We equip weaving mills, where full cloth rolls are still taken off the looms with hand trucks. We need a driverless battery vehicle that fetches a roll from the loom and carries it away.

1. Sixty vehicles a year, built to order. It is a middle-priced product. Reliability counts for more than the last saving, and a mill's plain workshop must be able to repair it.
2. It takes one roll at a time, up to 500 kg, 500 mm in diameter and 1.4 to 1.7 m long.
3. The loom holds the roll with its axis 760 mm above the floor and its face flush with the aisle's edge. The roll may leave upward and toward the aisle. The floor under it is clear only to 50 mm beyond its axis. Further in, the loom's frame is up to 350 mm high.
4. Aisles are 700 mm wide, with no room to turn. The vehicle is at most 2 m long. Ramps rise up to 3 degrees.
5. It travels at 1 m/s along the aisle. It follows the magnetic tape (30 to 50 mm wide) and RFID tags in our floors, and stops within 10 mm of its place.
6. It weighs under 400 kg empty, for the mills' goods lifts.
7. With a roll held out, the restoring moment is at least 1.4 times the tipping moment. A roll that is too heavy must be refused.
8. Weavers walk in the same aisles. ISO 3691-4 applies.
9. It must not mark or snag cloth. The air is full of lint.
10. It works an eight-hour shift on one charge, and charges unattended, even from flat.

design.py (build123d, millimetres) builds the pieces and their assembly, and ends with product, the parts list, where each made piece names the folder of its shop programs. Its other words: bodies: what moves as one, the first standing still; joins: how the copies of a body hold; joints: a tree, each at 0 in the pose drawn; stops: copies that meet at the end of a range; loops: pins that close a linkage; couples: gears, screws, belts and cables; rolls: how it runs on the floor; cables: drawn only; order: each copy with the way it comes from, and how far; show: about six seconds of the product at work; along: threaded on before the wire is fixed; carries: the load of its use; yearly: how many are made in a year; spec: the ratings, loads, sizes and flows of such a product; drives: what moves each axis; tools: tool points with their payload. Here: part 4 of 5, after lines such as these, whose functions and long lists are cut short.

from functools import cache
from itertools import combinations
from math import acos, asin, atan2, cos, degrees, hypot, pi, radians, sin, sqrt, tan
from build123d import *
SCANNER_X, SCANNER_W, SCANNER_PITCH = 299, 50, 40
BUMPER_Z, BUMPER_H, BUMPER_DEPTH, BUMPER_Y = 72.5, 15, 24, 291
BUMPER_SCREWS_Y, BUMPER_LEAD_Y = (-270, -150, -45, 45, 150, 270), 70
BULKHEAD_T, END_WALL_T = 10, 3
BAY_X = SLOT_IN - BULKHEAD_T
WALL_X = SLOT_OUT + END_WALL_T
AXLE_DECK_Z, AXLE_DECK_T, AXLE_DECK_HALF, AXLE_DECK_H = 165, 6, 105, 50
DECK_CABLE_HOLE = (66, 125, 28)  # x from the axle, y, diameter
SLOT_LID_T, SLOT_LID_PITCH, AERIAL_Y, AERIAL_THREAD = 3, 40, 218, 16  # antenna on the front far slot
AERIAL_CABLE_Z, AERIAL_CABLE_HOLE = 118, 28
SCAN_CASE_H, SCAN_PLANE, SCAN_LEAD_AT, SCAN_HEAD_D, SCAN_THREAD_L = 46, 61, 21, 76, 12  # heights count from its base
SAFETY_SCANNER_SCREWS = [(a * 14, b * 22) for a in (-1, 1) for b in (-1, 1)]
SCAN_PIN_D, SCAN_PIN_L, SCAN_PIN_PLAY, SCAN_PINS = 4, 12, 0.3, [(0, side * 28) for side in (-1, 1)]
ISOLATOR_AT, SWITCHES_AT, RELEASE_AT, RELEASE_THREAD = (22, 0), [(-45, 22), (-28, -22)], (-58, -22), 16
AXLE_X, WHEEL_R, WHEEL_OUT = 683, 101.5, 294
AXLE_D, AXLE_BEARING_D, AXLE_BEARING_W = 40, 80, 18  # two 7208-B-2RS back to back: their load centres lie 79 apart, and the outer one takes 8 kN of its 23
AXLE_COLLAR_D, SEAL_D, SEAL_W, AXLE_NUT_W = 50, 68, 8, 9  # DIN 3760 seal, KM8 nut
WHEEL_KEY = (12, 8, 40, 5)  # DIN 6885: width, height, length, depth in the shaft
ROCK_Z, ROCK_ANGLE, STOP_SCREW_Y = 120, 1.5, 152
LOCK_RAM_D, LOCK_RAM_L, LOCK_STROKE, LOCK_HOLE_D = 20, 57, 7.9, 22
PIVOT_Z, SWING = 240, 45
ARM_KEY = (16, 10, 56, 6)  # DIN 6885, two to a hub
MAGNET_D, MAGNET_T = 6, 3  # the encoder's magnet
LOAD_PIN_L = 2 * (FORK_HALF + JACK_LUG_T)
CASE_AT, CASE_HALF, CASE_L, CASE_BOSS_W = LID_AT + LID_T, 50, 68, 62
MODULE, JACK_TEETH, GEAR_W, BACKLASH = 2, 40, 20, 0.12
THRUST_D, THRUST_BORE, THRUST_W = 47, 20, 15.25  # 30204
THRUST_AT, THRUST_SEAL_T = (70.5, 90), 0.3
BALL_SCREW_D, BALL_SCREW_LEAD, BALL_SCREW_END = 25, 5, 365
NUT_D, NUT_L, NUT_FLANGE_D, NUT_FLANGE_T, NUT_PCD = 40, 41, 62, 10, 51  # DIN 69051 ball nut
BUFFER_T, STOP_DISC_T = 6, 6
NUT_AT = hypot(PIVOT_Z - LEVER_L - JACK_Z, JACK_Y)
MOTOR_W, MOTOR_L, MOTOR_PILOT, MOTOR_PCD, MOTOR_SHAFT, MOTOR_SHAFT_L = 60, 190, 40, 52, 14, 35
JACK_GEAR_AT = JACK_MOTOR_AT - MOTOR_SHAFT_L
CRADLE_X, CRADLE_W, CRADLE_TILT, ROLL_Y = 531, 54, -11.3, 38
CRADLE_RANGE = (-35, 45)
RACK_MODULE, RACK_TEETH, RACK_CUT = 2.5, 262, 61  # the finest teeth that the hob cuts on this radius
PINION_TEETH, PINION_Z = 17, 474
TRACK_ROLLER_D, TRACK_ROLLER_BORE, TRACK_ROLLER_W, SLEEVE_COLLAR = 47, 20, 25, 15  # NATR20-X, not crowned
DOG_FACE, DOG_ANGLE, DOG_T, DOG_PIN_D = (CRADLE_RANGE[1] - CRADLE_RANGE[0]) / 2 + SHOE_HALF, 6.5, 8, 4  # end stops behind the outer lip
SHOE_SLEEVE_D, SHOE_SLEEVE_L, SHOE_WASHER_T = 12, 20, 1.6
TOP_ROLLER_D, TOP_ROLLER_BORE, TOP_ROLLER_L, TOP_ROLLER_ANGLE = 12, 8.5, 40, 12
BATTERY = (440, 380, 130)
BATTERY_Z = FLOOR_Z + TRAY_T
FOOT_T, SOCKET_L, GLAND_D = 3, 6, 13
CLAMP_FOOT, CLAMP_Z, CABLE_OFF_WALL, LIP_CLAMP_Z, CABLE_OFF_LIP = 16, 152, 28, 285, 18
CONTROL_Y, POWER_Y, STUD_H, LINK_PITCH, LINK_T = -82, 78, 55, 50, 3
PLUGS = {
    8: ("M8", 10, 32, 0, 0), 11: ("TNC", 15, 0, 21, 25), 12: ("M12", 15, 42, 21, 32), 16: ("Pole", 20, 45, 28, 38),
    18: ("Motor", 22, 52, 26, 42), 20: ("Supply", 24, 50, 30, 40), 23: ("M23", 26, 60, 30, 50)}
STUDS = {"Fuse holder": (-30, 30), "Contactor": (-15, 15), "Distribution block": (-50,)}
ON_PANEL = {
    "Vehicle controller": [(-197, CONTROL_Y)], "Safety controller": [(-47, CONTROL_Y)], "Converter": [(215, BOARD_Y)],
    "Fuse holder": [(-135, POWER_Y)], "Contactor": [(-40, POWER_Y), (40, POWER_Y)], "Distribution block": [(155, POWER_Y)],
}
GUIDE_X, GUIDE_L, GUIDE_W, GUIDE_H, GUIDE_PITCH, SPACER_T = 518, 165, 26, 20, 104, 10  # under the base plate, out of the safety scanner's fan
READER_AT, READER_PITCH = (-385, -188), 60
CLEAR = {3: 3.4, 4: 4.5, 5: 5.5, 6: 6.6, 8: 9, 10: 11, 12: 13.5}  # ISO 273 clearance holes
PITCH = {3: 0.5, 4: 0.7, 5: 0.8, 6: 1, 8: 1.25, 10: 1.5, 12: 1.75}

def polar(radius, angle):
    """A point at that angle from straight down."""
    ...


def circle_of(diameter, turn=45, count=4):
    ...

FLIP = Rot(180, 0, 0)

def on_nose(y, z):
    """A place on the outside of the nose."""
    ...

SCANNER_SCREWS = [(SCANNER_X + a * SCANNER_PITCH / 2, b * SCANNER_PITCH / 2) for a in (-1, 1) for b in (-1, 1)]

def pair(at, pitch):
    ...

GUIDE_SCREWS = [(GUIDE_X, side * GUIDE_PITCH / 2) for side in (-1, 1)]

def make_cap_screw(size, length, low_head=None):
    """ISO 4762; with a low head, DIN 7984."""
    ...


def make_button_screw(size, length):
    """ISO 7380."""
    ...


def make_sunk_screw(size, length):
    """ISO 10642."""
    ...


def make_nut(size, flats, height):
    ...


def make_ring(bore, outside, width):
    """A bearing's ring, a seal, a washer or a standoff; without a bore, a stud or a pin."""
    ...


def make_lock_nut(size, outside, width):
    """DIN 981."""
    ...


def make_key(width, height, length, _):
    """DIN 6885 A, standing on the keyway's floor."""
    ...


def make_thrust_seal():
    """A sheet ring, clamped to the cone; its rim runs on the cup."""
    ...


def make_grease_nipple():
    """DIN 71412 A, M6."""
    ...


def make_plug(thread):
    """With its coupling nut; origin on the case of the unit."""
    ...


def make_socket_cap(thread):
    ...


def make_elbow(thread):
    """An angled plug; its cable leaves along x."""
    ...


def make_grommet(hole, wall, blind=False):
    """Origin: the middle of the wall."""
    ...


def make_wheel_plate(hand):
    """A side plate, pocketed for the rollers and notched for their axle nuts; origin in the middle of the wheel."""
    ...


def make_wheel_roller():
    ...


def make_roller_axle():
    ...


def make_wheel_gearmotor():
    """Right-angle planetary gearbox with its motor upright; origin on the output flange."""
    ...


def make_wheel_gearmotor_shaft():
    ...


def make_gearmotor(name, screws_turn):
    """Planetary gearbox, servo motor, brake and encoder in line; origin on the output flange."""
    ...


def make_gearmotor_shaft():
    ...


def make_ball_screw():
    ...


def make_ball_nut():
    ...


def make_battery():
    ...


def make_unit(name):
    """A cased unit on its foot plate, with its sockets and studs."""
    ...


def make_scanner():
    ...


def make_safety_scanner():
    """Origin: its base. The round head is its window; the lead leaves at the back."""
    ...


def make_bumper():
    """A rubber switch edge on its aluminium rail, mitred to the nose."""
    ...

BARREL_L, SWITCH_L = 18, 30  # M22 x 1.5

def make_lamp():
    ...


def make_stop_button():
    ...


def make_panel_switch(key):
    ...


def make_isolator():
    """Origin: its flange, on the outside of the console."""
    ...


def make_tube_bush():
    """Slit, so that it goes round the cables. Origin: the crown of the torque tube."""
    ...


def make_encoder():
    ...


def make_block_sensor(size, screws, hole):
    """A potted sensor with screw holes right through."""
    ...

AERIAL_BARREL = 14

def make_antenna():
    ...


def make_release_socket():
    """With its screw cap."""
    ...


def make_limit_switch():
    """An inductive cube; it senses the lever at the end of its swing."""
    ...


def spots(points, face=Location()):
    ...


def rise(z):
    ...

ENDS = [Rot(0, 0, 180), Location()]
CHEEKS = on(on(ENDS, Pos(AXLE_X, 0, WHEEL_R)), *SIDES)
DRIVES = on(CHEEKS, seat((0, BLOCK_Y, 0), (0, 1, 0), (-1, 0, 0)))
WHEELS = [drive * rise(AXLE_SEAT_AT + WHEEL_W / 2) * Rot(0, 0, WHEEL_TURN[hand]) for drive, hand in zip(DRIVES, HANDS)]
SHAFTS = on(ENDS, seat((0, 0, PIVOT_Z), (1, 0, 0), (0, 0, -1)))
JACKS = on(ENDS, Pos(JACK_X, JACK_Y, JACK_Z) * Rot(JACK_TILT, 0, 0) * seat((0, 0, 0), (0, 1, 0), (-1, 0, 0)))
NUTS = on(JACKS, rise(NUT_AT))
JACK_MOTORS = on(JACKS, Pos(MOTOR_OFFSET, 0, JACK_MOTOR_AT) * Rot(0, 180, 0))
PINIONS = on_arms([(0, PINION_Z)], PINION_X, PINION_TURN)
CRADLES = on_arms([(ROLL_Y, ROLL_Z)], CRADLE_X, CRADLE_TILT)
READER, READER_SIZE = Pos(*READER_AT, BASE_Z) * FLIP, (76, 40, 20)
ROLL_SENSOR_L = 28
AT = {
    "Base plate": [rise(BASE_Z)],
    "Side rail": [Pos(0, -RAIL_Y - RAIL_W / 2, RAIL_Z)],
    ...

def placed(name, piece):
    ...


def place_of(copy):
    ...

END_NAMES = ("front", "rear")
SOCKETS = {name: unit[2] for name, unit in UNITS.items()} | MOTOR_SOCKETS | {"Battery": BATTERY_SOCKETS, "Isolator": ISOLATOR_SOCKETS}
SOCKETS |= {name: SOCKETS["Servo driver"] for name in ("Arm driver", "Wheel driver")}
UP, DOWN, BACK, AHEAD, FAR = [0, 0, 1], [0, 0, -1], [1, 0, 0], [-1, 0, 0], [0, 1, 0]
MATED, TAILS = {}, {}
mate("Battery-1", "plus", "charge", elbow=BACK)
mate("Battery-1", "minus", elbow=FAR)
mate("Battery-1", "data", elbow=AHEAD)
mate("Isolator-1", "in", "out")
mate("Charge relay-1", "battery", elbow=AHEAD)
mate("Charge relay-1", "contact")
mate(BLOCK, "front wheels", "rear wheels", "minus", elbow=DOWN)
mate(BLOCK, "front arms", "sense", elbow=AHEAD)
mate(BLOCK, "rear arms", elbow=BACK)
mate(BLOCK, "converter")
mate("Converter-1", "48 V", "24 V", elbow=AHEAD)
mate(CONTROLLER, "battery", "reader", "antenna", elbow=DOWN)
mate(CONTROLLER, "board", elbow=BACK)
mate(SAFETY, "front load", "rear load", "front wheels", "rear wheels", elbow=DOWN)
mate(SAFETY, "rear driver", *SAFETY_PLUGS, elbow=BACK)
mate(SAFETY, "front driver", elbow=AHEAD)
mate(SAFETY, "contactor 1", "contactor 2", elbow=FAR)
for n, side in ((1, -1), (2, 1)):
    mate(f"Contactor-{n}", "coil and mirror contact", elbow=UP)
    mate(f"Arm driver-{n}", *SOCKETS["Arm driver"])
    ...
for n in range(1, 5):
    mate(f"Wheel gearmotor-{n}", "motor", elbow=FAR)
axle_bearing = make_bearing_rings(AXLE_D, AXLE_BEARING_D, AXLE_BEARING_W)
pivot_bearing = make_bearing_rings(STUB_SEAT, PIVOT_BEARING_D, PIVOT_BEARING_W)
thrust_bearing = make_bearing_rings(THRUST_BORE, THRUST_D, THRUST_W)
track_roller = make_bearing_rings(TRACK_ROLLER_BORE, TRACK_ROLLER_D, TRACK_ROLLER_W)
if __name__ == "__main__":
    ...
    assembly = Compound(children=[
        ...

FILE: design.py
        *placed("Wheel plate left", make_wheel_plate(-1)),  # Wheel plate left
        *placed("Wheel plate right", make_wheel_plate(1)),  # Wheel plate right
        *placed("Wheel roller", make_wheel_roller()),  # Wheel roller
        *placed("Roller axle", make_roller_axle()),  # Roller axle
        *placed("Wheel gearmotor", make_wheel_gearmotor()),  # Wheel gearmotor
        *placed("Wheel gearmotor shaft", make_wheel_gearmotor_shaft()),  # Wheel gearmotor shaft
        *placed("Axle bearing inner", axle_bearing[0]),  # Axle bearing inner
        *placed("Axle bearing outer", axle_bearing[1]),  # Axle bearing outer
        *placed("Axle nut", make_lock_nut(AXLE_D, 58, AXLE_NUT_W)),  # Axle nut
        *placed("Axle seal", make_ring(AXLE_COLLAR_D, SEAL_D, SEAL_W)),  # Axle seal
        *placed("Wheel key", make_key(*WHEEL_KEY)),  # Wheel key
        *placed("Pivot bearing inner", pivot_bearing[0]),  # Pivot bearing inner
        *placed("Pivot bearing outer", pivot_bearing[1]),  # Pivot bearing outer
        *placed("Arm key", make_key(*ARM_KEY)),  # Arm key
        *placed("Jack gearmotor", make_gearmotor("Jack gearmotor", 45)),  # Jack gearmotor
        *placed("Jack gearmotor shaft", make_gearmotor_shaft()),  # Jack gearmotor shaft
        *placed("Thrust bearing cone", thrust_bearing[0]),  # Thrust bearing cone
        *placed("Thrust bearing cup", thrust_bearing[1]),  # Thrust bearing cup
        *placed("Thrust nut", make_lock_nut(THRUST_BORE, 32, 6)),  # Thrust nut
        *placed("Thrust seal", make_thrust_seal()),  # Thrust seal
        *placed("Grease nipple", make_grease_nipple()),  # Grease nipple
        *placed("Ball screw", make_ball_screw()),  # Ball screw
        *placed("Ball nut", make_ball_nut()),  # Ball nut
        *placed("Cradle gearmotor", make_gearmotor("Cradle gearmotor", 0)),  # Cradle gearmotor
        *placed("Cradle gearmotor shaft", make_gearmotor_shaft()),  # Cradle gearmotor shaft
        *placed("Track roller inner", track_roller[0]),  # Track roller inner
        *placed("Track roller outer", track_roller[1]),  # Track roller outer
        *placed("Roll sensor", make_ring(0, 12, ROLL_SENSOR_L)),  # Roll sensor
        *placed("Encoder magnet", make_ring(0, MAGNET_D, MAGNET_T)),  # Encoder magnet
        *placed("Bumper", make_bumper()),  # Bumper
        *placed("Lamp", make_lamp()),  # Lamp
        *placed("Stop button", make_stop_button()),  # Stop button
        *placed("Scanner", make_scanner()),  # Scanner
        *placed("Safety scanner", make_safety_scanner()),  # Safety scanner
        *placed("Safety scanner pin", make_ring(SCAN_PIN_D - 1.6, SCAN_PIN_D, SCAN_PIN_L)),  # Safety scanner pin
        *placed("Battery", make_battery()),  # Battery
        *placed("Vehicle controller", make_unit("Vehicle controller")),  # Vehicle controller
        *placed("Safety controller", make_unit("Safety controller")),  # Safety controller
        *placed("Converter", make_unit("Converter")),  # Converter
        *placed("Fuse holder", make_unit("Fuse holder")),  # Fuse holder
        *placed("Isolator", make_isolator()),  # Isolator
        *placed("Isolator stud", make_ring(0, 4, 12)),  # Isolator stud
        *placed("Isolator nut", make_nut(4, 7, 5)),  # Isolator nut
        *placed("Console screw", make_button_screw(6, 10)),  # Console screw
        *placed("Contactor", make_unit("Contactor")),  # Contactor
        *placed("Distribution block", make_unit("Distribution block")),  # Distribution block
        *placed("Junction box", make_unit("Junction box")),  # Junction box
        *placed("Sensor box", make_unit("Sensor box")),  # Sensor box
        *placed("Charge relay", make_unit("Charge relay")),  # Charge relay
        *placed("Arm driver", make_unit("Servo driver")),  # Arm driver
        *placed("Wheel driver", make_unit("Servo driver")),  # Wheel driver
        *placed("Encoder", make_encoder()),  # Encoder
        *placed("Limit switch", make_limit_switch()),  # Limit switch
        *placed("Guide sensor", make_block_sensor((GUIDE_W, GUIDE_L, GUIDE_H), [(0, y) for _, y in GUIDE_SCREWS], CLEAR[4])),  # Guide sensor
        *placed("Station reader", make_block_sensor(READER_SIZE, pair((0, 0), READER_PITCH), CLEAR[4])),  # Station reader
        *placed("Antenna", make_antenna()),  # Antenna
        *placed("Release socket", make_release_socket()),  # Release socket
        *placed("M8 plug", make_plug(8)),  # M8 plug
        *placed("M12 plug", make_plug(12)),  # M12 plug
        *placed("Pole plug", make_plug(16)),  # Pole plug
        *placed("Motor plug", make_plug(18)),  # Motor plug
        *placed("Supply plug", make_plug(20)),  # Supply plug
        *placed("M23 plug", make_plug(23)),  # M23 plug
        *placed("M12 cap", make_socket_cap(12)),  # M12 cap
        *placed("TNC elbow", make_elbow(11)),  # TNC elbow
        *placed("M12 elbow", make_elbow(12)),  # M12 elbow
        *placed("Pole elbow", make_elbow(16)),  # Pole elbow
        *placed("Motor elbow", make_elbow(18)),  # Motor elbow
        *placed("Supply elbow", make_elbow(20)),  # Supply elbow
        *placed("M23 elbow", make_elbow(23)),  # M23 elbow
        *placed("Key switch", make_panel_switch(key=True)),  # Key switch
        *placed("Reset button", make_panel_switch(key=False)),  # Reset button
        *placed("Deck grommet", make_grommet(DECK_CABLE_HOLE[2], AXLE_DECK_T)),  # Deck grommet
        *placed("Bulkhead grommet", make_grommet(AERIAL_CABLE_HOLE, BULKHEAD_T)),  # Bulkhead grommet
        *placed("Blind grommet", make_grommet(AERIAL_CABLE_HOLE, BULKHEAD_T, blind=True)),  # Blind grommet
        *placed("Tube bush", make_tube_bush()),  # Tube bush
        *placed("Shoe sleeve", make_ring(8.2, SHOE_SLEEVE_D, SHOE_SLEEVE_L)),  # Shoe sleeve
        *placed("Shoe washer", make_ring(8.4, 16, SHOE_WASHER_T)),  # Shoe washer
        *placed("Cap screw", make_cap_screw(6, 12)),  # Cap screw
        *placed("Housing screw", make_button_screw(6, 12)),  # Housing screw
        *placed("Cover screw", make_button_screw(6, 8)),  # Cover screw
        *placed("Bumper screw", make_button_screw(4, 10)),  # Bumper screw
        *placed("Scanner screw", make_cap_screw(3, 8)),  # Scanner screw
        *placed("Safety scanner screw", make_sunk_screw(5, 16)),  # Safety scanner screw
        *placed("Cheek screw", make_cap_screw(8, 25)),  # Cheek screw
        *placed("Bridge pin screw", make_sunk_screw(4, 10)),  # Bridge pin screw
        *placed("Hanger screw", make_cap_screw(8, 20)),  # Hanger screw
        *placed("Gearbox screw", make_cap_screw(6, 25)),  # Gearbox screw
        *placed("Wheel screw", make_cap_screw(8, 25)),  # Wheel screw
        *placed("Pivot screw", make_cap_screw(10, 25)),  # Pivot screw
        *placed("Lever pin screw", make_sunk_screw(4, 10)),  # Lever pin screw
        *placed("Clevis pin screw", make_sunk_screw(4, 10)),  # Clevis pin screw
        *placed("Lid screw", make_cap_screw(8, 30)),  # Lid screw
        *placed("Jack motor screw", make_sunk_screw(5, 20)),  # Jack motor screw
        *placed("Motor gear screw", make_sunk_screw(5, 16)),  # Motor gear screw
        *placed("Screw gear screw", make_sunk_screw(5, 16)),  # Screw gear screw
        *placed("Pinion screw", make_sunk_screw(5, 16)),  # Pinion screw
        *placed("Stop disc screw", make_sunk_screw(5, 16)),  # Stop disc screw
        *placed("Ball nut screw", make_cap_screw(6, 25)),  # Ball nut screw
        *placed("Beam screw", make_button_screw(6, 10)),  # Beam screw
        *placed("Splice screw", make_button_screw(6, 10)),  # Splice screw
        *placed("Cradle motor screw", make_sunk_screw(5, 20)),  # Cradle motor screw
        *placed("Guard screw", make_cap_screw(4, 40)),  # Guard screw
        *placed("Roller screw", make_cap_screw(12, 55, low_head=7)),  # Roller screw
        *placed("Shoe screw", make_cap_screw(8, 30)),  # Shoe screw
        *placed("Tray screw", make_cap_screw(6, 10)),  # Tray screw
        *placed("Gate screw", make_button_screw(10, 16)),  # Gate screw
        *placed("Lock screw", make_cap_screw(6, 16)),  # Lock screw
        *placed("Hatch screw", make_sunk_screw(3, 8)),  # Hatch screw
        *placed("Slot lid screw", make_button_screw(4, 10)),  # Slot lid screw
        *placed("Strap stud", make_ring(0, 6, 16)),  # Strap stud
        *placed("Strap nut", make_nut(6, 10, 7)),  # Strap nut
        *placed("Bracket screw", make_cap_screw(5, 8)),  # Bracket screw
        *placed("Panel stud", make_ring(0, 6, 16)),  # Panel stud
        *placed("Panel nut", make_nut(6, 10, 7)),  # Panel nut
        *placed("Unit stud", make_ring(0, 4, 12)),  # Unit stud
        *placed("Unit nut", make_nut(4, 7, 5)),  # Unit nut
        *placed("Board screw", make_cap_screw(3, 6)),  # Board screw
        *placed("Wall stud", make_ring(0, 4, 12)),  # Wall stud
        *placed("Wall nut", make_nut(4, 7, 5)),  # Wall nut
        *placed("Box stud", make_ring(0, 4, 12)),  # Box stud
        *placed("Box nut", make_nut(4, 7, 5)),  # Box nut
        *placed("Relay screw", make_cap_screw(4, 8)),  # Relay screw
        *placed("Limit screw", make_cap_screw(5, 45)),  # Limit screw
        *placed("Guide screw", make_cap_screw(4, 35)),  # Guide screw
        *placed("Reader screw", make_cap_screw(4, 25)),  # Reader screw
        *placed("Block screw", make_cap_screw(5, 16)),  # Block screw
        *placed("Pad screw", make_sunk_screw(5, 25)),  # Pad screw
    ])


# Materials, finishes and names

ORANGE, BLACK, BRIGHT, ZINC, BLACKENED, ANODISED = "#e56f1f paint", "#2a2a2a paint", "stainless steel", "zinc steel", "blackened steel", "aluminium"
S235, S355, DC01, C45 = "mild steel S235", "structural steel S355", "steel DC01", "steel C45"
STAINLESS, ALUMINIUM, ACETAL, RUBBER = "stainless steel 304", "aluminium 6061-T6", "acetal (POM)", "rubber NBR"

MADE = {
    "Base plate": (S235, ORANGE),
    "Side rail": (S355, ORANGE),
    "Bulkhead": (S355, ORANGE),
    "End wall": (S235, ORANGE),
    "Horn": (S355, ORANGE),
    "Axle deck": (S235, ORANGE),
    "Nose plate": (S235, ORANGE),
    "Slot filler": (S235, ORANGE),
    "Lid filler": (S235, ORANGE),
    "Console": ("aluminium 5052-H32", BLACK),
    "Conduit": (S235, ORANGE),
    "Jack lug": (S355, ORANGE),
    "Bulkhead cap": (S235, ORANGE),
    "Hood": (DC01, ORANGE),
    "Mask": (DC01, ORANGE),
    "Nose": (DC01, ORANGE),
    "Brow": (DC01, ORANGE),
    "Recess liner": (DC01, ORANGE),
    "Flank left": (DC01, ORANGE),
    "Flank right": (DC01, ORANGE),
    "Notch plate left": (DC01, ORANGE),
    "Notch plate right": (DC01, ORANGE),
    "Housing lug": (S235, ORANGE),
    "Centre cover": (DC01, ORANGE),
    "Bridge cheek": (S355, ZINC),
    "Bridge pin": (C45, BLACKENED, "trunnion_pin"),
    "Hanger": (ALUMINIUM, ANODISED),
    "Bearing block": (ALUMINIUM, ANODISED),
    "Axle": (C45, BLACKENED),
    "Axle spacer": (C45, BLACKENED),
    "Distance ring": (C45, BLACKENED),
    "Wheel washer": (S235, BLACKENED),
    "Torque tube": (S355, BLACK),
    "Pivot stub": (S355, BLACK),
    "Lever": (S355, BLACK),
    "Pivot housing": (S355, ZINC),
    "Lever pin": (C45, BLACKENED, "trunnion_pin"),
    "Gear case": (ALUMINIUM, ANODISED),
    "Gear lid": (S355, ZINC),
    "Jack eye": (S355, ZINC),
    "Jack buffer": (RUBBER, "black rubber"),
    "Motor gear": (C45, BLACKENED, "jack_gear"),
    "Screw gear": (C45, BLACKENED, "jack_gear"),
    "Motor gear washer": (C45, BLACKENED, "gear_washer"),
    "Screw gear washer": (C45, BLACKENED, "gear_washer"),
    "Stop disc": (C45, BLACKENED),
    "Nut block": (C45, BLACKENED),
    "Front arm plate": (S355, BLACK),
    "Rear arm plate": (S355, BLACK),
    "Arm inner plate": (S235, BLACK),
    "Arm rim": (S235, BLACK),
    "Arm saddle": (S235, BLACK),
    "Arm hub": (S355, BLACK),
    "Beam end": (S235, BLACK),
    "Beam middle": (S235, ORANGE),
    "Beam splice": (S235, ZINC),
    "Pinion": (C45, BLACKENED),
    "Pinion washer": (C45, BLACKENED, "gear_washer"),
    "Pinion guard": (ALUMINIUM, BLACK),
    "Roller sleeve": (C45, BLACKENED),
    "Guide shoe": (ACETAL, "white plastic"),
    "Top roller": (C45, "chrome"),
    "Cradle liner": (STAINLESS, BRIGHT),
    "Cradle rack": (STAINLESS, BRIGHT),
    "Cradle tail": (STAINLESS, BRIGHT),
    "Cradle web": (STAINLESS, BRIGHT),
    "Inner lip": (STAINLESS, BRIGHT),
    "Outer lip": (STAINLESS, BRIGHT),
    "Battery tray": (S235, ZINC),
    "Battery strap": (DC01, ZINC),
    "Panel bracket": (S235, ZINC),
    "Electrics panel": ("aluminium 5052-H32", "aluminium"),
    "Interface board": ("FR4", "green plastic"),
    "Bus link": ("copper", "copper"),
    "Charging block": (ACETAL, "black plastic"),
    "Charging pad": ("copper", "copper"),
    "Guide spacer": (ACETAL, "black plastic"),
    "Stop pad": (S355, ORANGE),
    "Peg lug": (S235, ORANGE),
    "Cover clip": (S235, ORANGE),
    "Pivot shim": (STAINLESS, BRIGHT),
    "Hatch cover": ("aluminium 5052-H32", BLACK),
    "Rail stub": (S355, ORANGE),
    "Rail tongue": (S355, ORANGE),
    "Battery gate": (S355, ZINC),
    "Lock pad": (S355, ORANGE),
    "Slot lid": (S235, ORANGE),
    "Console mask": (DC01, ORANGE),
    "Cradle stop": (STAINLESS, BRIGHT),
}
SCREWS = {
    "ISO10642 M3x8": ["Hatch screw"],
    "ISO10642 M4x10": ["Bridge pin screw", "Lever pin screw", "Clevis pin screw"],
    "ISO10642 M5x16": ["Motor gear screw", "Screw gear screw", "Pinion screw", "Stop disc screw", "Safety scanner screw"],
    "ISO10642 M5x20": ["Jack motor screw", "Cradle motor screw"],
    "ISO10642 M5x25": ["Pad screw"],
    "ISO4762 M3x6": ["Board screw"],
    "ISO4762 M3x8": ["Scanner screw"],
    "ISO4762 M4x8": ["Relay screw"],
    "ISO4762 M4x25": ["Reader screw"],
    "ISO4762 M4x35": ["Guide screw"],
    "ISO4762 M4x40": ["Guard screw"],
    "ISO4762 M5x8": ["Bracket screw"],
    "ISO4762 M5x16": ["Block screw"],
    "ISO4762 M5x45": ["Limit screw"],
    "ISO4762 M6x10": ["Tray screw"],
    "ISO4762 M6x12": ["Cap screw"],
    "ISO4762 M6x16": ["Lock screw"],
    "ISO4762 M6x25": ["Gearbox screw", "Ball nut screw"],
    "ISO4762 M8x20": ["Hanger screw"],
    "ISO4762 M8x25": ["Cheek screw", "Wheel screw"],
    "ISO4762 M8x30": ["Lid screw", "Shoe screw"],
    "ISO4762 M10x25": ["Pivot screw"],
    "ISO7380 M4x10": ["Bumper screw", "Slot lid screw"],
    "ISO7380 M6x8": ["Cover screw"],
    "ISO7380 M6x10": ["Beam screw", "Splice screw", "Console screw"],
    "ISO7380 M6x12": ["Housing screw"],
    "ISO7380 M10x16": ["Gate screw"],
    "ISO4017 M12x45": ["Stop screw"],
    "ISO4026 M8x8": ["Hub set screw"],
    "ISO4032 M5": ["Pad nut"],
    "ISO4032 M8": ["Stud nut"],
    "ISO4032 M12": ["Stop screw nut"],
    "ISO7089 M8": ["Shoe washer"],
    "ISO7089 M12": ["Roller washer"],
    "ISO10511 M4": ["Unit nut", "Wall nut", "Box nut", "Isolator nut"],
    "ISO7040 M6": ["Panel nut", "Strap nut"],
    "ISO2338 8x16": ["Housing peg"],
    "STUD M4x12": ["Unit stud", "Wall stud", "Box stud", "Isolator stud"],
    "STUD M6x16": ["Panel stud", "Strap stud"],
    "STANDOFF M3x10": ["Standoff"],
    "MAGNET 6x3": ["Encoder magnet"],  # magnetised across its diameter
}


def thread(male, d, pitch, start, end):
    return {"male": male, "d": d, "pitch": pitch, "from": list(start), "to": list(end)}


def taps(size, depth, places):
    """Tapped holes of a bought part, into the faces at these places."""
    return [thread(False, size, PITCH[size], tuple(place.position), tuple((place * rise(-depth)).position)) for place in places]


def barrel(size=22, length=BARREL_L):
    return [thread(True, size, 1.5, (0, 0, 0), (0, 0, -length))]


def terminals(unit):
    """The threads of a unit's studs and sockets."""
    sockets = [(size, Vector(x, y, z), Vector(direction)) for x, y, z, direction, size in SOCKETS[unit].values() if size in PLUGS]
    studs = [thread(True, 8, PITCH[8], (x, 0, STUD_H), (x, 0, STUD_H + 14)) for x in STUDS.get(unit, ())]
    return studs + [thread(True, size, 1, at, at + out * SOCKET_L) for size, at, out in sockets]


WHEEL = "Mecanum wheel 203 x 100, 8 polyurethane rollers, 500 kg, bore 40 with keyway"
WHEEL_DRIVE = "servo gearmotor 48 V 400 W 3000 rpm with brake and safety-rated encoder, right-angle planetary gearbox 30:1"
JACK_DRIVE = "servo gearmotor 48 V 400 W 3000 rpm with brake and absolute encoder, planetary gearbox 10:1"
CRADLE_DRIVE = "servo gearmotor 48 V 200 W 3000 rpm with brake and absolute encoder, planetary gearbox 40:1"
BALL_SCREW = "ball screw 25 x 5 with machined ends and a flanged nut with wipers and grease nipple, 17 kN"
AXLE_BEARING = "sealed angular contact ball bearing 7208-B-2RS 40 x 80 x 18, matched for pairing"
AXLE_LOCK = "electric locking actuator 24 V 15 W with CAN, self-locking screw and two linked contacts that close when it bears, stroke 8, 1 kN, holds 15 kN"
PLUG_KINDS = {
    "M8": ("M8 connector 24 V", 8), "TNC": ("TNC coaxial connector", 15), "M12": ("M12 connector 60 V", 18), "Pole": ("shrouded single-pole connector 60 V 150 A", 35),
    "Motor": ("hybrid motor connector 60 V 30 A", 45), "Supply": ("shrouded two-pole connector 60 V 75 A", 45), "M23": ("M23 signal connector 24 V", 70)}
DRIVER = "two-channel servo driver 48 V 2 x 30 A with CAN, two-channel safe torque off, encoder outputs, brake outputs and an isolated two-pole brake release input"
STEEL, GREY, DARK = "steel", "light grey plastic", "#242424 plastic"
SHAFT_END = taps(5, 15, [rise(MOTOR_SHAFT_L)])
# Name, finish, grams, threads
BOUGHT = {
    **{f"Wheel hub {hand}": (WHEEL, BLACKENED, 3900) for hand in ("left", "right")},
    **{f"Wheel plate {hand}": (WHEEL, "aluminium", 650) for hand in ("left", "right")},
    "Wheel roller": (WHEEL, "#b5592a plastic", 350),
    "Roller axle": (WHEEL, BLACKENED, 60),
    "Wheel gearmotor": (WHEEL_DRIVE, "#30343a paint", 4900),
    "Wheel gearmotor shaft": (WHEEL_DRIVE, STEEL, 150),
    "Axle bearing inner": (AXLE_BEARING, STEEL, 120),
    "Axle bearing outer": (AXLE_BEARING, STEEL, 250),
    "Axle nut": ("bearing nut KM8 M40 x 1.5", BLACKENED, 85, [thread(False, AXLE_D, 1.5, (0, 0, 0), (0, 0, AXLE_NUT_W))]),
    "Axle seal": ("radial shaft seal DIN 3760 50 x 68 x 8 NBR", "black rubber", 20),
    "Wheel key": ("parallel key DIN 6885 A 12 x 8 x 40", STEEL, 28),
    "Axle lock": (AXLE_LOCK, "#30343a paint", 520),
    "Axle lock ram": (AXLE_LOCK, STEEL, 130),
    **{name: ("PTFE-lined flanged bush ISO 3547 16 x 18 x 12", STEEL, 6) for name in ("Hanger bush", "Eye bush", "Nut bush")},
    "Load pin": ("load pin 16 x 53, 25 kN, 24 V, two channels of 4 to 20 mA", BRIGHT, 140),
    "Thrust seal": ("Nilos sealing ring 30204 AV", ZINC, 3),
    "Grease nipple": ("grease nipple DIN 71412 A M6", ZINC, 3, [thread(True, 6, PITCH[6], (0, 0, 0), (0, 0, -5.5))]),
    **{name: ("stainless spring pin ISO 8752 4 x 12", BRIGHT, 0.7) for name in ("Stop pin", "Safety scanner pin")},
    "Pivot bearing inner": ("sealed spherical roller bearing BS2-2211-2RS 55 x 100 x 31", STEEL, 360),
    "Pivot bearing outer": ("sealed spherical roller bearing BS2-2211-2RS 55 x 100 x 31", STEEL, 640),
    "Arm key": ("parallel key DIN 6885 A 16 x 10 x 56", STEEL, 66),
    "Jack gearmotor": (JACK_DRIVE, "#30343a paint", 2700, taps(5, 12, spots(circle_of(MOTOR_PCD)))),
    "Jack gearmotor shaft": (JACK_DRIVE, STEEL, 90, SHAFT_END),
    "Thrust bearing cone": ("taper roller bearing 30204 20 x 47 x 15.25", STEEL, 38),
    "Thrust bearing cup": ("taper roller bearing 30204 20 x 47 x 15.25", STEEL, 87),
    "Thrust nut": ("bearing nut KM4 M20 x 1", BLACKENED, 19, [thread(False, THRUST_BORE, 1, (0, 0, 0), (0, 0, 6))]),
    "Ball screw": (BALL_SCREW, STEEL, 1070, [*taps(5, 15, [rise(BALL_SCREW_END), rise(JACK_GEAR_AT) * FLIP]), thread(True, THRUST_BORE, 1, (0, 0, JACK_GEAR_AT + GEAR_W), (0, 0, THRUST_AT[0] + 2))]),
    "Ball nut": (BALL_SCREW, STEEL, 380),
    "Cradle gearmotor": (CRADLE_DRIVE, "#30343a paint", 2400, taps(5, 12, spots(circle_of(MOTOR_PCD, 0)))),
    "Cradle gearmotor shaft": (CRADLE_DRIVE, STEEL, 90, SHAFT_END),
    "Track roller inner": ("cylindrical track roller bearing NATR20-X-PP 20 x 47 x 25", STEEL, 70),
    "Track roller outer": ("cylindrical track roller bearing NATR20-X-PP 20 x 47 x 25", STEEL, 170),
    "Roller screw": ("low-head socket screw DIN 7984 M12 x 55", ZINC, 52, [thread(True, 12, PITCH[12], (0, 0, -25), (0, 0, -55))]),
    "Top roller screw": ("stainless shoulder screw ISO 7379 6 x 40 M5", BRIGHT, 13, [thread(True, 5, PITCH[5], (0, 0, 0), (0, 0, -9.5))]),
    "Roll sensor": ("diffuse photoelectric sensor M12 24 V", DARK, 20, [thread(True, 12, 1, (0, 0, 0), (0, 0, ROLL_SENSOR_L))]),
    "Bumper": ("safety bumper edge 15 x 24 on its aluminium rail, mitred, four wires", "#2c2c2c plastic", 280, taps(4, 10, [on_nose(y, BUMPER_Z) * FLIP for y in BUMPER_SCREWS_Y])),
    "Lamp": ("LED dome lamp 24 V 1 W M22", "white plastic", 35, barrel()),
    "Stop button": ("emergency stop button M22, two break contacts 24 V", "#d81e22 plastic", 45, barrel()),
    "Key switch": ("key switch M22 24 V, off - run - tow, with three make contacts", DARK, 50, barrel()),
    "Reset button": ("push button M22 24 V", "blue plastic", 30, barrel()),
    "Antenna": ("Wi-Fi stub antenna M16", DARK, 40, barrel(AERIAL_THREAD, AERIAL_BARREL)),
    "Release socket": ("panel socket M16 24 V 4 A with cap", ZINC, 20, barrel(RELEASE_THREAD, AERIAL_BARREL)),
    **{name: ("panel nut M16 x 1.5", ZINC, 4, [thread(False, size, 1.5, (0, 0, 0), (0, 0, 4))]) for name, size in (("Antenna nut", AERIAL_THREAD), ("Socket nut", RELEASE_THREAD))},
    **{name: ("panel nut M22 x 1.5", DARK, 4, [thread(False, 22, 1.5, (0, 0, 0), (0, 0, 6))]) for name in ("Lamp nut", "Button nut", "Switch nut")},
    "Scanner": ("obstacle laser scanner 24 V 4 W with CAN", DARK, 130, taps(3, 8, [FLIP * Pos(x - SCANNER_X, y) for x, y in SCANNER_SCREWS])),
    "Safety scanner": (
        "safety laser scanner 80 x 80 x 86, IEC 61496 type 3, PL d, 24 V 7 W, two OSSD outputs, two inputs that switch its field, protective range 3 m, response 80 ms",
        DARK, 600, taps(5, SCAN_THREAD_L, spots(SAFETY_SCANNER_SCREWS, FLIP))),
    "Battery": ("LiFePO4 battery pack 48 V 100 Ah with 150 A fuse, protection board, thermistors, handle and a charge port fused at 40 A", "#2f4f7a paint", 45000),
    "Vehicle controller": ("vehicle controller 24 V 12 W with CAN, Wi-Fi and inertial sensor", "aluminium", 650),
    "Safety controller": ("two-channel safety controller 24 V 4 W with test pulses, analogue inputs and speed monitors for four encoders", "yellow plastic", 350),
    "Converter": ("DC-DC converter 48 V to 24 V 150 W with remote on and off", "aluminium", 450),
    "Fuse holder": ("fuse holder with fuse 125 A 80 V", DARK, 160),
    "Isolator": ("battery isolator switch 48 V 150 A", "red plastic", 220),
    "Contactor": ("contactor 48 V 150 A with mirror contact, coil 24 V with suppressor", DARK, 380),
    "Distribution block": ("two-pole distribution block 48 V 150 A with pre-charge and fused ways of 63, 63, 32, 32 and 5 A", GREY, 560),
    "Junction box": ("junction box 24 V, M23 trunk and six M12 sockets", GREY, 160),
    "Sensor box": ("sensor box 24 V, five M8 sockets and a lead", GREY, 60),
    "Charge relay": ("two-pole charge contactor 48 V 50 A with 40 A fuse, leads and an auxiliary contact, coil 24 V 2 W with suppressor", DARK, 240),
    **{f"{kind} {form}": (f"{shape} {PLUG_KINDS[kind][0]}", DARK, PLUG_KINDS[kind][1], [thread(False, size, 1, (0, 0, 0), (0, 0, SOCKET_L + 1))])
       for size, (kind, *_) in PLUGS.items() for form, shape in (("plug", "straight"), ("elbow", "angled")) if f"{kind} {form}" in AT},
    "M12 cap": ("screw cap for a spare M12 socket", DARK, 1, [thread(False, 12, 1, (0, 0, 0), (0, 0, SOCKET_L + 1))]),
    "Arm driver": (DRIVER, "#30343a paint", 600),
    "Wheel driver": (DRIVER, "#30343a paint", 600),
    "Encoder": ("magnetic absolute encoder 24 V, 14 bit, with CAN and 4 to 20 mA", "aluminium", 60),
    "Limit switch": ("inductive limit switch 40 x 40 24 V with adjustable range", "yellow plastic", 110),
    "Guide sensor": ("magnetic guide tape sensor 24 V", DARK, 200),
    "Station reader": ("RFID reader 24 V", DARK, 110),
    "Cable lug": ("tubular cable lug DIN 46235, 25 mm2, M8", "copper", 15),
    "Sense lug": ("ring cable lug DIN 46234, 2.5 mm2, M8", "copper", 3),
    "Pad lug": ("right-angle tubular cable lug, 6 mm2, M5", "copper", 5),
    "Pad sleeve": ("brass spacer sleeve 5.3 x 10 x 14", "brass", 7),
    **{f"{name} cable clamp": (f"self-adhesive standoff clamp for a {size} mm cable", GREY, 3) for name, size in (("Jack", 8), ("Cradle", 7), ("Sensor", 4), ("Supply", 13), ("Trunk", 10))},
    "Shoe sleeve": ("spacer sleeve 8.2 x 12 x 20", ZINC, 9),
    "Bulkhead grommet": ("rubber grommet 28 x 24 for a 10 mm wall", "black rubber", 4),
    "Blind grommet": ("blind rubber grommet 28 for a 10 mm wall", "#e56f1f rubber", 10),
    "Tube bush": ("slit rubber cable bush 36 x 32 x 14", "black rubber", 5),
    "Deck grommet": ("rubber grommet 28 x 24 for a 6 mm wall", "black rubber", 4),
}
PIECES = {
    **{name: {"folder": (shared or [name.lower().replace(" ", "_")])[0], "material": material, "finish": finish} for name, (material, finish, *shared) in MADE.items()},
    **{name: {"bought": standard} for standard, names in SCREWS.items() for name in names},
    **{name: dict(zip(("bought", "finish", "grams", "threads"), entry)) for name, entry in BOUGHT.items()},
}
for name in SOCKETS.keys() & PIECES.keys():
    PIECES[name]["threads"] = PIECES[name].get("threads", []) + terminals(name)
for name in ("Beam screw", "Guard screw", "Wheel screw", "Cradle motor screw"):
    PIECES[name]["finish"] = BLACKENED
for name in ("Pad screw", "Pad nut"):
    PIECES[name]["finish"] = "brass"
for name in ("Axle seal", "Deck grommet", "Bulkhead grommet", "Blind grommet", "Tube bush"):
    PIECES[name]["material"] = RUBBER


def copies(names, k=0, of=1):
    """The copies of these pieces; with of, the k-th share of them: one end, one corner."""
    return [f"{name}-{i + 1}" for name in names.split(", ") for i in range(len(AT[name])) if i * of // len(AT[name]) == k]


def plugs(names, k=0, of=1):
    """The plugs on the copies of these pieces."""
    return [plug for copy in copies(names, k, of) for plug in MATED[copy]]


def point(place, *at):
    return [round(v, 3) + 0 for v in (place * Pos(*at or (0, 0, 0))).position]


def way(place, *direction):
    return [round(v, 5) + 0 for v in (place * Pos(*direction or (0, 0, 1))).position - place.position]


def wheel(k):
    hand = ("left", "right")[k % 2]
    return copies(f"Wheel hub {hand}, Wheel plate {hand}", k // 2, 2) + copies("Wheel roller, Roller axle", k, 4)


# What moves

CORNERS = ("front near", "front far", "rear far", "rear near")
ARM_PLATES, MASKS = ("Front arm plate-1", "Rear arm plate-1"), ["Mask-1", "Console mask-1"]
BRIDGE = "Bridge cheek, Cheek screw, Bridge pin, Bridge pin screw, Bearing block, Axle bearing outer, Distance ring, Axle seal, Wheel gearmotor, Gearbox screw"
BODIES = {
    "frame": ["Base plate-1"],
    "rear bridge": copies(BRIDGE, 1, 2) + plugs("Wheel gearmotor", 1, 2),
    "arms": copies(
        "Torque tube, Pivot stub, Lever, Pivot bearing inner, Arm key, Hub set screw, Lever pin, Lever pin screw, Front arm plate, Rear arm plate, Arm inner plate, Arm rim, Arm saddle, "
        "Arm hub, Beam end, Beam middle, Beam splice, Beam screw, Splice screw, Cradle gearmotor, Cradle motor screw, Pinion guard, Guard screw, Roller sleeve, Track roller inner, Roller washer, "
        "Tube bush, Roller screw, Guide shoe, Shoe sleeve, Shoe washer, Shoe screw, Top roller screw, Roll sensor, Hatch cover, Hatch screw, Encoder magnet") + plugs("Cradle gearmotor"),
}
JOINTS, STOPS, LOOPS, COUPLES, DRIVEN = [], [], [], [], []


def joint(name, parent, moving, place, kind="hinge", axis=(0, 0, 1), **more):
    """A joint along an axis of that place; the body that it moves has its name."""
    BODIES.setdefault(name, moving)
    JOINTS.append({"name": name, "type": kind, "on": parent, "moves": name, "at": point(place), "axis": way(place, *axis), **more})


# The floor sets the rear bridge through its wheels
JOINTS.append({"name": "rock", "type": "hinge", "on": "frame", "moves": "rear bridge", "at": [AXLE_X, 0, ROCK_Z], "axis": [1, 0, 0], "range": [-ROCK_ANGLE, ROCK_ANGLE], "holds_by": "load"})
LOCK_NAMES = ("near lock", "far lock")
for k, (name, side) in enumerate(zip(LOCK_NAMES, (-1, 1))):
    ram = f"Axle lock ram-{k + 1}"
    joint(name, "frame", [ram], place_of(ram), "slide", axis=(0, 0, -1), range=[0, LOCK_STROKE], after={"rock": -side * ROCK_ANGLE})
    DRIVEN.append({"joint": name, "by": [f"Axle lock-{k + 1}", ram], "rated": 1000, "peak": 1500, "speed": 3, "brake": True})
    STOPS.append({"joint": "rock", "at": side * ROCK_ANGLE, "between": [f"Bearing block-{4 - k}", ram]})
JOINTS.append({"name": "swing", "type": "hinge", "on": "frame", "moves": "arms", "at": [0, 0, PIVOT_Z], "axis": [1, 0, 0], "range": [-SWING, SWING]})

# Wheels: 1.27 N m x 30 x 0.92. Jacks: 1.27 N m x 10 x 0.94 on a lead of 5 at 0.9 give 13.5 kN each, on levers that add up to 180 mm or more.
# Cradles: 0.64 N m x 40 x 0.92 x 262 / 17 x 0.97.
# Both jacks drive the swing, and its figures are their sum; the drivers hold the peak to 20 kN a jack. An axis names one motor only
DRIVEN.append({"joint": "swing", "by": ["Jack gearmotor-2", "Jack gearmotor shaft-2"], "rated": 2450, "peak": 3600, "speed": 10, "brake": True})
for k, corner in enumerate(CORNERS):
    name = f"{corner} wheel"
    turning = copies("Axle, Axle bearing inner, Axle spacer, Axle nut, Wheel gearmotor shaft, Wheel key, Wheel washer, Wheel screw", k, 4)
    rollers = copies("Wheel roller", k, 4)
    joint(name, ("frame", "rear bridge")[k // 2], turning + [copy for copy in wheel(k) if copy not in rollers], WHEELS[k], axis=(0, 0, (-1, 1, 1, -1)[k]))
    for number, roller in enumerate(rollers, 1):
        joint(f"{corner} roller {number}", name, [roller], place_of(roller))
    DRIVEN.append({"joint": name, "by": copies("Wheel gearmotor, Wheel gearmotor shaft", k, 4), "rated": 35, "peak": 100, "speed": 600, "brake": True})

for k, end in enumerate(END_NAMES):
    jack, screw, nut, gear_name, cradle, pinion = (f"{end} {part}" for part in ("jack", "screw", "nut", "jack motor", "cradle", "pinion"))
    along_x = (0, 0, (-1, 1)[k])
    # The jack's tilt and its nut only follow the swing; their ranges are what the links allow
    joint(jack, "frame", copies("Gear case, Gear lid, Lid screw, Jack eye, Eye bush, Jack buffer, Jack gearmotor, Jack motor screw, Thrust bearing cup, Grease nipple", k, 2) + plugs("Jack gearmotor", k, 2), JACKS[k], axis=(-1, 0, 0), range=[-1, 13])
    joint(screw, jack, copies("Ball screw, Thrust bearing cone, Thrust seal, Thrust nut, Screw gear, Screw gear washer, Screw gear screw, Stop disc, Stop disc screw", k, 2), JACKS[k])
    joint(gear_name, jack, copies("Jack gearmotor shaft, Motor gear, Motor gear washer, Motor gear screw", k, 2), JACK_MOTORS[k], axis=(0, 0, -1))
    stroke = [CASE_AT + CASE_L + BUFFER_T + NUT_L / 2 - NUT_AT, BALL_SCREW_END - NUT_FLANGE_T - NUT_L / 2 - NUT_AT]
    joint(nut, jack, copies("Ball nut, Nut block, Nut bush, Ball nut screw", k, 2), NUTS[k], "slide", range=stroke)
    LOOPS.append({"between": [nut, "arms"], "at": point(NUTS[k]), "axis": [1, 0, 0]})
    COUPLES.append({"follows": screw, "drive": nut, "ratio": -360 / BALL_SCREW_LEAD, "between": copies("Ball screw, Ball nut", k, 2), "unit": True})
    COUPLES.append({"follows": gear_name, "drive": screw, "ratio": -1, "between": copies("Motor gear, Screw gear", k, 2)})
    joint(cradle, "arms", copies("Cradle liner, Cradle rack, Cradle tail, Cradle web, Inner lip, Outer lip, Cradle stop, Stop pin", k, 2), CRADLES[k] * rise(CRADLE_W / 2), axis=along_x, range=list(CRADLE_RANGE))
    STOPS += [{"joint": cradle, "at": at, "between": [dog, f"Guide shoe-{k + 1}"]} for at, dog in zip(CRADLE_RANGE, copies("Cradle stop", k, 2)[:: along_x[2]])]
    joint(pinion, "arms", copies("Cradle gearmotor shaft, Pinion, Pinion washer, Pinion screw", k, 2), PINIONS[k], axis=along_x)
    COUPLES.append({"follows": pinion, "drive": cradle, "ratio": -RACK_TEETH / PINION_TEETH, "between": copies("Pinion, Cradle rack", k, 2)})
    DRIVEN.append({"joint": cradle, "by": copies("Cradle gearmotor, Cradle gearmotor shaft", k, 2), "rated": 350, "peak": 700, "speed": 29, "brake": True})
    for number, roller in enumerate(copies("Track roller outer", k, 2), 1):
        joint(f"{end} track roller {number}", "arms", [roller], place_of(roller) * rise(TRACK_ROLLER_W / 2), axis=along_x)
    joint(f"{end} top roller", "arms", copies("Top roller", k, 2), AT["Top roller"][k] * rise(TOP_ROLLER_L / 2), axis=along_x, slack=True)


# What is joined

JOINS = []


def join(kind, first, second, k=0, of=1):
    """Joins copies pair by pair where both are as many, else each of the one to each of the other."""
    a, b = (names if isinstance(names, list) else copies(names, k, of) for names in (first, second))
    JOINS.extend([x, y, kind] for x, y in (zip(a, b) if len(a) == len(b) else [(x, y) for x in a for y in b]))


# MAG fillet welds on frame, shaft and arms; TIG on housings and cradles
join("weld", "Base plate", "Side rail, Rail stub, Bulkhead, End wall, Horn, Slot filler, Lid filler, Jack lug")
join("weld", "Side rail", "Bulkhead")
join("weld", "Rail stub", "Bulkhead")
join("weld", "Rail stub", "Rail tongue")  # plug welds; the mouth stays free of bead for the gate
join("weld", "Torque tube", "Pivot stub")
for k in range(2):
    in_slot = copies("Horn, Conduit", k, 2) + [f"Slot filler-{k + 1}", ("Lid filler-1", "Slot filler-3")[k]]
    pads = copies(("Stop pad", "Lock pad")[k])
    for first, second in (
        ("Bulkhead", in_slot), ("End wall", in_slot), ("Axle deck", "Horn"), ("Nose plate", "Horn"), ([("Rail stub-1", "Side rail-1")[k]], "Jack lug"),
        ("Axle deck", pads), ("Horn", pads), ("End wall", "Housing peg"), ("Centre cover", "Cover clip"), ("Nose", "Housing lug"), ("Flank right, Flank left", "Peg lug"),
        ("Nose", "Brow, Recess liner, Flank left, Flank right"), ("Brow", "Recess liner"), ("Brow, Hood", MASKS[k : k + 1]), ("Hood", "Flank left, Flank right"), ("Flank left", "Notch plate left"), ("Flank right", "Notch plate right"),
        ("Pivot stub", "Lever"), ("Gear lid", "Jack eye"), (ARM_PLATES[k : k + 1], "Arm hub, Arm rim, Arm saddle"), ("Arm inner plate", "Arm hub, Arm rim, Arm saddle, Beam end"),
        ("Cradle web", "Cradle liner, Cradle rack, Cradle tail"), ("Cradle liner", "Inner lip"), ([f"Cradle liner-{2 * k + 1}"], [f"Cradle liner-{2 * k + 2}"]), ("Outer lip", "Cradle rack, Cradle tail"), ("Cradle rack", "Cradle tail"),
    ):
        join("weld", first if isinstance(first, str) else list(first), second, k, 2)
    for first, second in (
        ("Hanger", "Hanger bush"), ("Jack eye", "Eye bush"), ("Nut block", "Nut bush"), ("Pivot stub", "Pivot bearing inner"), ("Pivot housing", "Pivot bearing outer"),
        ("Gear case", "Thrust bearing cup"), ("End wall", "Wall stud"), ("Recess liner", "Box stud"), ("Outer lip", "Stop pin"), ("Cradle stop", "Stop pin"),
        ("Nose plate", "Safety scanner pin"),
    ):
        join("press", first, second, k, 2)
    for first, second in (("Gear case", "Jack buffer"), ("Hatch cover", "Encoder magnet"), ("Bulkhead", "Trunk cable clamp")):
        join("glue", first, second, k, 2)
    join("glue", "Bulkhead", copies("Supply cable clamp", k, 4), k, 2)
    join("glue", "End wall", copies("Supply cable clamp", k + 2, 4), k, 2)
    for first, second in (("Arm saddle", "Roll sensor"), ("Ball screw", "Stop disc screw, Screw gear screw, Thrust nut"), ("Jack gearmotor shaft", "Motor gear screw"), ("Cradle gearmotor shaft", "Pinion screw")):
        join("glue", first, second, k, 2)
for k in range(4):
    join("press", "Axle", "Axle bearing inner", k, 4)
    join("press", "Bearing block", "Axle seal", k, 4)
    join("glue", "Axle", "Axle nut, Wheel screw", k, 4)
join("press", "Electrics panel", "Standoff, Unit stud")
join("press", "Panel bracket", "Panel stud")
join("press", "Console", "Isolator stud")
join("press", "Battery tray", "Strap stud")
join("glue", "Electrics panel", "Jack cable clamp, Cradle cable clamp, Sensor cable clamp")
join("press", "Torque tube", "Tube bush")


# Order of assembly


def put(names, direction=None, travel=0):
    return {"put": names, "from": direction, "travel": travel} if direction else {"put": names}


def each(names, direction, travel):
    return [put([name], direction, travel) for name in names]


def fit(names, travel, k=0, of=1, sign=1):
    """Steps in which each copy comes in along its own axis."""
    steps = {}
    for copy in copies(names, k, of):
        steps.setdefault(tuple(way(place_of(copy), 0, 0, sign)), []).append(copy)
    return [put(group, list(direction), travel) for direction, group in steps.items()]


def singly(chosen, travel):
    return [put([copy], way(place_of(copy)), travel) for copy in chosen]


def plug_in(names, k=0, of=1, travel=10):
    """Steps in which the plugs go on these units, each along its socket."""
    return singly(plugs(names, k, of), travel)


def group(name, steps, direction, travel):
    return [{"group": name, "steps": steps}, put([f"@{name}"], direction, travel)]


def frame_steps():
    steps = [put(["Base plate-1"]), put(copies("Side rail, Rail stub"), UP, 100), put(["Rail tongue-1"], BACK, 110), put(["Rail tongue-2"], AHEAD, 110)]
    steps += [put(copies("Jack lug"), UP, 100), put(copies("Bulkhead"), UP, 120)]
    steps += [put(copies("Horn"), UP, 360), put(copies("Slot filler, Lid filler"), UP, 360), put(copies("End wall"), UP, 180)]
    steps += fit("Conduit", 90) + [put(copies("Axle deck"), UP, 80), put(copies("Stop pad, Lock pad"), UP, 60), put(copies("Nose plate"), DOWN, 70)]
    return steps + fit("Housing peg, Wall stud", 20, sign=-1) + fit("Deck grommet, Bulkhead grommet, Blind grommet", 20)


def drive_steps(k):
    """The axle takes its bearings first, and goes into the block as a cartridge."""
    inward = way(DRIVES[k], 0, 0, -1)
    nth = lambda names, number: fit(names, 65, 2 * k + number, 8)
    bearing = "Axle bearing inner, Axle bearing outer"
    cartridge = [put(copies("Axle", k, 4)), *nth(bearing, 0), *fit("Axle spacer", 50, k, 4), *nth("Distance ring", 0), *nth(bearing, 1), *fit("Axle nut", 20, k, 4)]
    return [
        put(copies("Bearing block", k, 4)), *group(f"{CORNERS[k]} axle", cartridge, inward, 165), *nth("Distance ring", 1), *fit("Axle seal", 100, k, 4),
        put(copies("Wheel gearmotor, Wheel gearmotor shaft", k, 4), inward, 40), *fit("Gearbox screw", 30, k, 4), *fit("Wheel key", 15, k, 4),
    ]


def bridge_steps(k):
    steps = []
    for n in (2 * k, 2 * k + 1):
        steps += [{"group": f"{CORNERS[n]} drive", "steps": drive_steps(n)}]
        steps += [{"group": f"cheek {n + 1}", "steps": [put(copies("Bridge cheek", n, 4)), *fit("Bridge pin", 25, n, 4), *fit("Bridge pin screw", 12, n, 4)]}]
        steps += [{"group": f"hanger {n + 1}", "steps": [put(copies("Hanger", n, 4)), *fit("Hanger bush", 15, n, 4)]}]
    first, second = (way(CHEEKS[n], 1, 0, 0) for n in (2 * k, 2 * k + 1))
    inner = [put([f"@cheek {2 * k + 1}"]), *each([f"@{CORNERS[n]} drive" for n in (2 * k, 2 * k + 1)], second, 30), put([f"@cheek {2 * k + 2}"], second, 30), *fit("Cheek screw", 30, k, 2)]
    inner += [put([f"@hanger {2 * k + 1}"], first, 20), put([f"@hanger {2 * k + 2}"], second, 20)]
    steps += group(f"{END_NAMES[k]} bridge", inner, DOWN, 260) + fit("Hanger screw", 25, k, 2)
    for n in (1, 2):
        if k:
            steps.append(put([f"Axle lock-{n}", f"Axle lock ram-{n}"], UP, 80))
        else:
            steps += group(f"stop screw {n}", [put([f"Stop screw-{n}"]), put([f"Stop screw nut-{n}"], DOWN, 50)], UP, 40)
    steps += fit("Lock screw", 100) if k else []
    for n in (2 * k, 2 * k + 1):
        steps += [put(wheel(n), way(DRIVES[n]), 110), *fit("Wheel washer", 20, n, 4), *fit("Wheel screw", 35, n, 4)]
    return steps


def jack_steps(k):
    """One jack is built up between its levers."""
    end, ahead, back = END_NAMES[k], way(JACKS[k]), way(JACKS[k], 0, 0, -1)
    mine = lambda names, travel: fit(names, travel, k, 2)
    bearing = lambda number: fit("Thrust bearing cone, Thrust bearing cup", 60, 2 * k + number, 4)
    return [
        {"group": f"{end} nut block", "steps": [put(copies("Nut block", k, 2)), *mine("Nut bush", 15)]},
        {"group": f"{end} ball screw", "steps": [
            put(copies("Ball screw, Ball nut", k, 2)), put([f"@{end} nut block"], back, 220), *mine("Ball nut screw", 30), *mine("Stop disc", 10), *mine("Stop disc screw", 20)]},
        {"group": f"{end} lid", "steps": [put(copies("Gear lid", k, 2)), put(copies("Jack eye", k, 2), back, 20), *mine("Eye bush", 15)]},
        {"group": f"{end} gear case", "steps": [
            put(copies("Gear case", k, 2)), *bearing(0), *mine("Thrust seal", 5), *mine("Jack buffer", 10), *mine("Grease nipple", 8),
            put(copies("Jack gearmotor, Jack gearmotor shaft", k, 2), ahead, 45), *mine("Jack motor screw", 50)]},
    ], [
        put([f"@{end} ball screw"], DOWN, 80), *mine("Lever pin", 25), *mine("Lever pin screw", 12), put([f"@{end} gear case"], back, 240), *bearing(1), *mine("Thrust nut", 40),
        *[step for part in ("Screw gear", "Motor gear", "Screw gear washer", "Motor gear washer", "Screw gear screw", "Motor gear screw") for step in mine(part, 30)],
        put([f"@{end} lid"], back, 20), *mine("Lid screw", 35),
    ]


def arm_steps(k):
    inward = way(ENDS[k], -1, 0, 0)
    return [
        put([ARM_PLATES[k]]), *each(copies("Arm hub, Arm rim, Arm saddle, Arm inner plate, Beam end", k, 2), inward, 80),
        put(copies("Cradle gearmotor, Cradle gearmotor shaft", k, 2), inward, 320), *fit("Cradle motor screw", 25, k, 2), *fit("Roll sensor", 35, k, 2), *plug_in("Cradle gearmotor", k, 2, 110),
    ]


def swing_steps():
    bench, between_levers = zip(jack_steps(0), jack_steps(1))
    steps = [*bench[0], *bench[1], *[{"group": f"{end} arm", "steps": arm_steps(k)} for k, end in enumerate(END_NAMES)]]
    steps.append({"group": "beam", "steps": [put(["Beam middle-1"]), *[put(copies("Beam splice", k, 2), way(ENDS[k], 1, 0, 0), 50) for k in range(2)], *fit("Splice screw", 14)]})
    shaft = [put(["Torque tube-1"]), *fit("Pivot stub", 30)]
    for k in range(2):
        shaft += each(copies("Lever", k, 2), way(SHAFTS[k]), 190)
    shaft += [*fit("Tube bush", 12), *between_levers[0], *between_levers[1], *fit("Pivot bearing inner, Pivot bearing outer", 90), *fit("Arm key", 15), *fit("Pivot housing", 95)]
    shaft += [put(["@front arm"], [-1, 0, 0], 70), put(["@beam"], [1, 0, 0], 50), put(["@rear arm"], [1, 0, 0], 70), *fit("Hub set screw", 12), *fit("Beam screw", 14)]
    shaft += [*fit("Hatch cover", 6), *fit("Hatch screw", 12), *fit("Encoder magnet", 6), *plug_in("Jack gearmotor")]  # the arms' cables are laid in first
    return steps + group("swing", shaft, UP, 380) + [{"put": copies("Pivot shim"), "path": [[0, 0, 95], [0, 400, 0]]}] + fit("Pivot screw", 220) + fit("Load pin", LOAD_PIN_L + 5) + fit("Clevis pin screw", 32)


def electrics_steps():
    units = "Arm driver, " + ", ".join(ON_PANEL)
    panel = [put(["Electrics panel-1"]), *fit("Standoff, Unit stud", 15, sign=-1), *fit(units, 20), *fit("Unit nut", 12), *fit("Bus link, Cable lug", 18), *fit("Sense lug", 18), *fit("Stud nut", 18)]
    panel += [*fit("Interface board", 10), *fit("Board screw", 10), *fit("Jack cable clamp, Cradle cable clamp, Sensor cable clamp", 10)]
    panel += plug_in("Arm driver, Distribution block, Converter, Contactor, Vehicle controller, Safety controller")  # it is wired on the bench
    steps = [*fit("Bulkhead cap", 20, sign=-1), *fit("Cap screw", 16)]
    for k, (bracket, stud) in enumerate(zip(copies("Panel bracket"), copies("Panel stud")), 1):
        steps += group(f"bracket {k}", [put([bracket]), put([stud], DOWN, 20)], UP, 20)
    steps += [*fit("Bracket screw", 220), {"group": "panel", "steps": panel}, {"put": ["@panel"], "path": [[0, 0, 38], [0, 420, 0]]}, *fit("Panel nut", 14)]
    battery = [put(["Battery tray-1"]), *fit("Strap stud", 20, sign=-1), *fit("Battery", 20), *fit("Battery strap", 170), *fit("Strap nut", 14)]
    steps += group("battery", battery, FAR, 540) + fit("Tray screw", 16)
    steps += plug_in("Battery, Charge relay, Wheel gearmotor")
    console = [put(["Console-1"]), *fit("Isolator stud", 15, sign=-1), *fit("Isolator", 70), *fit("Isolator nut", 12), *fit("Key switch, Reset button, Release socket", 40)]
    console += [*fit("Switch nut, Socket nut", 32), *plug_in("Isolator")]
    steps += group("console", console, BACK, 100) + fit("Console screw", 14)
    return steps + fit("Battery gate", 40) + fit("Gate screw", 20)


def sensor_steps():
    parts = (
        ("Wheel driver, Encoder, Junction box", 12), ("Wall nut", 10), ("Charge relay", 10), ("Relay screw", 60), ("Limit switch", 20), ("Limit screw", 50), ("Guide spacer", 10), ("Guide sensor", 10),
        ("Guide screw", 40), ("Station reader", 10), ("Reader screw", 30),
        ("Charging block", 10), ("Block screw", 25), ("Charging pad", 10), ("Pad screw", 35), ("Pad sleeve", 30), ("Pad lug", 20), ("Pad nut", 20),
    )
    lid = [put(["Slot lid-1"]), *fit("Antenna", 20), *fit("Antenna nut", 16)]
    steps = [step for names, travel in parts for step in fit(names, travel)] + group("slot lid", lid, UP, 20) + fit("Slot lid screw", 14)
    steps += singly(copies("Supply cable clamp, Trunk cable clamp"), 12) + plug_in("Wheel driver")
    for k in range(2):
        trunk, *others = plugs("Junction box", k, 2)
        steps += [{"put": [trunk], "path": [[0, 0, -10], way(ENDS[k], 8, 0, 0), [0, 0, -160]]}, *singly(others, 10)]
    return steps


def safety_scanner_steps(k):
    """It goes into its arch once the frame stands on its wheels."""
    scanner = {"put": copies("Safety scanner", k, 2), "path": [[0, 0, -SCAN_PIN_L], way(ENDS[k], 100, 0, 0)]}
    return [*fit("Safety scanner pin", 16, k, 2, sign=-1), scanner, *fit("Safety scanner screw", 20, k, 2)]


def housing_steps(k):
    mine = lambda names: copies(names, k, 2)
    inward, out = way(ENDS[k], -1, 0, 0), lambda length: way(ENDS[k], length, 0, 0)
    liner = group(f"{END_NAMES[k]} recess", [put(mine("Recess liner")), put(mine("Box stud"), UP, 16)], inward, 80)
    steps = [put(mine("Nose")), put(mine("Brow"), UP, 40), *liner, put(mine("Housing lug"), inward, 40), put(mine("Flank left"), inward, 60), put(mine("Flank right"), inward, 60)]
    steps += [put(mine("Notch plate left, Notch plate right"), inward, 60), put(mine("Peg lug"), DOWN, 30), put([MASKS[k]], UP, 40), put(mine("Hood"), inward, 60)]
    steps += [put(mine("Bumper, Scanner"), out(1), 70)]
    for names, travel in (("Bumper screw", 14), ("Scanner screw", 12), ("Lamp, Stop button", 40), ("Lamp nut, Button nut", 40), ("Sensor box", 15), ("Box nut", 30)):
        steps += fit(names, travel, k, 2)
    steps += plug_in("Sensor box", k, 2)
    name = f"{END_NAMES[k]} housing"
    return [{"group": name, "steps": steps}, {"put": [f"@{name}"], "path": [out(13), [0, 0, 30], out(21), [0, 0, 40], out(400)]}, *fit("Housing screw", 16, k, 2)]


def cover_steps(k):
    welded = [put(copies("Centre cover", k, 2)), put(copies("Cover clip", k, 2), way(ENDS[k], 0, -1, 0), 120)]
    return group(f"centre cover {k + 1}", welded, way(ENDS[k], 0, 1, 0), 320) + fit("Cover screw", 14, k, 2)


def cradle_steps(k):
    mine = lambda *parts: [step for names, travel in parts for step in fit(names, travel, k, 2)]
    inward = way(CRADLES[k], 0, 0, -1)
    welded = [put(copies("Cradle web", k, 2)), *each(copies("Cradle liner, Cradle rack, Cradle tail, Inner lip, Outer lip", k, 2), inward, 60)]
    steps = mine(("Roller sleeve", 10), ("Track roller inner, Track roller outer", 30), ("Roller washer", 10), ("Roller screw", 60), ("Guide shoe", 10), ("Shoe sleeve", 55), ("Shoe washer", 35), ("Shoe screw", 65))
    steps += [{"group": f"{END_NAMES[k]} cradle", "steps": welded}, {"put": [f"@{END_NAMES[k]} cradle"], "turn": {"at": point(CRADLES[k]), "axis": [1, 0, 0], "angle": -92}, "from": UP, "travel": 50}]
    for dog in copies("Cradle stop", k, 2):
        steps.append({"put": [dog], "path": [way(place_of(dog), *polar(-14, DOG_FACE + DOG_ANGLE / 2), 0), way(CRADLES[k], 0, 0, -30)]})
    return steps + mine(("Stop pin", 16), ("Top roller", 10), ("Top roller screw", 55), ("Pinion", 60), ("Pinion washer", 40), ("Pinion screw", 40), ("Pinion guard", 35), ("Guard screw", 45))


# Housings and covers go on last, so they come off with only their screws undone; a housing's one lead is plugged while it stands 400 off
ORDER = [
    *frame_steps(), *sensor_steps(), *bridge_steps(0), *bridge_steps(1), *safety_scanner_steps(0), *safety_scanner_steps(1),
    *swing_steps(), *electrics_steps(), *cradle_steps(0), *cradle_steps(1), *housing_steps(0), *housing_steps(1), *cover_steps(0), *cover_steps(1),
]


# Cables

POWER, MOTOR, SIGNAL, RED = "black rubber", "#e08a1e rubber", "grey rubber", "red rubber"
LANE_Y, LANE_Z, LOW_LANE_Z, DROP_X, RISER_X = 162, 232, BATTERY_Z + BATTERY[2] + 7, BAY_X - CABLE_OFF_WALL, WALL_X + CABLE_OFF_WALL
RAIL_LANES = [232 + 7 * lane for lane in range(5)]
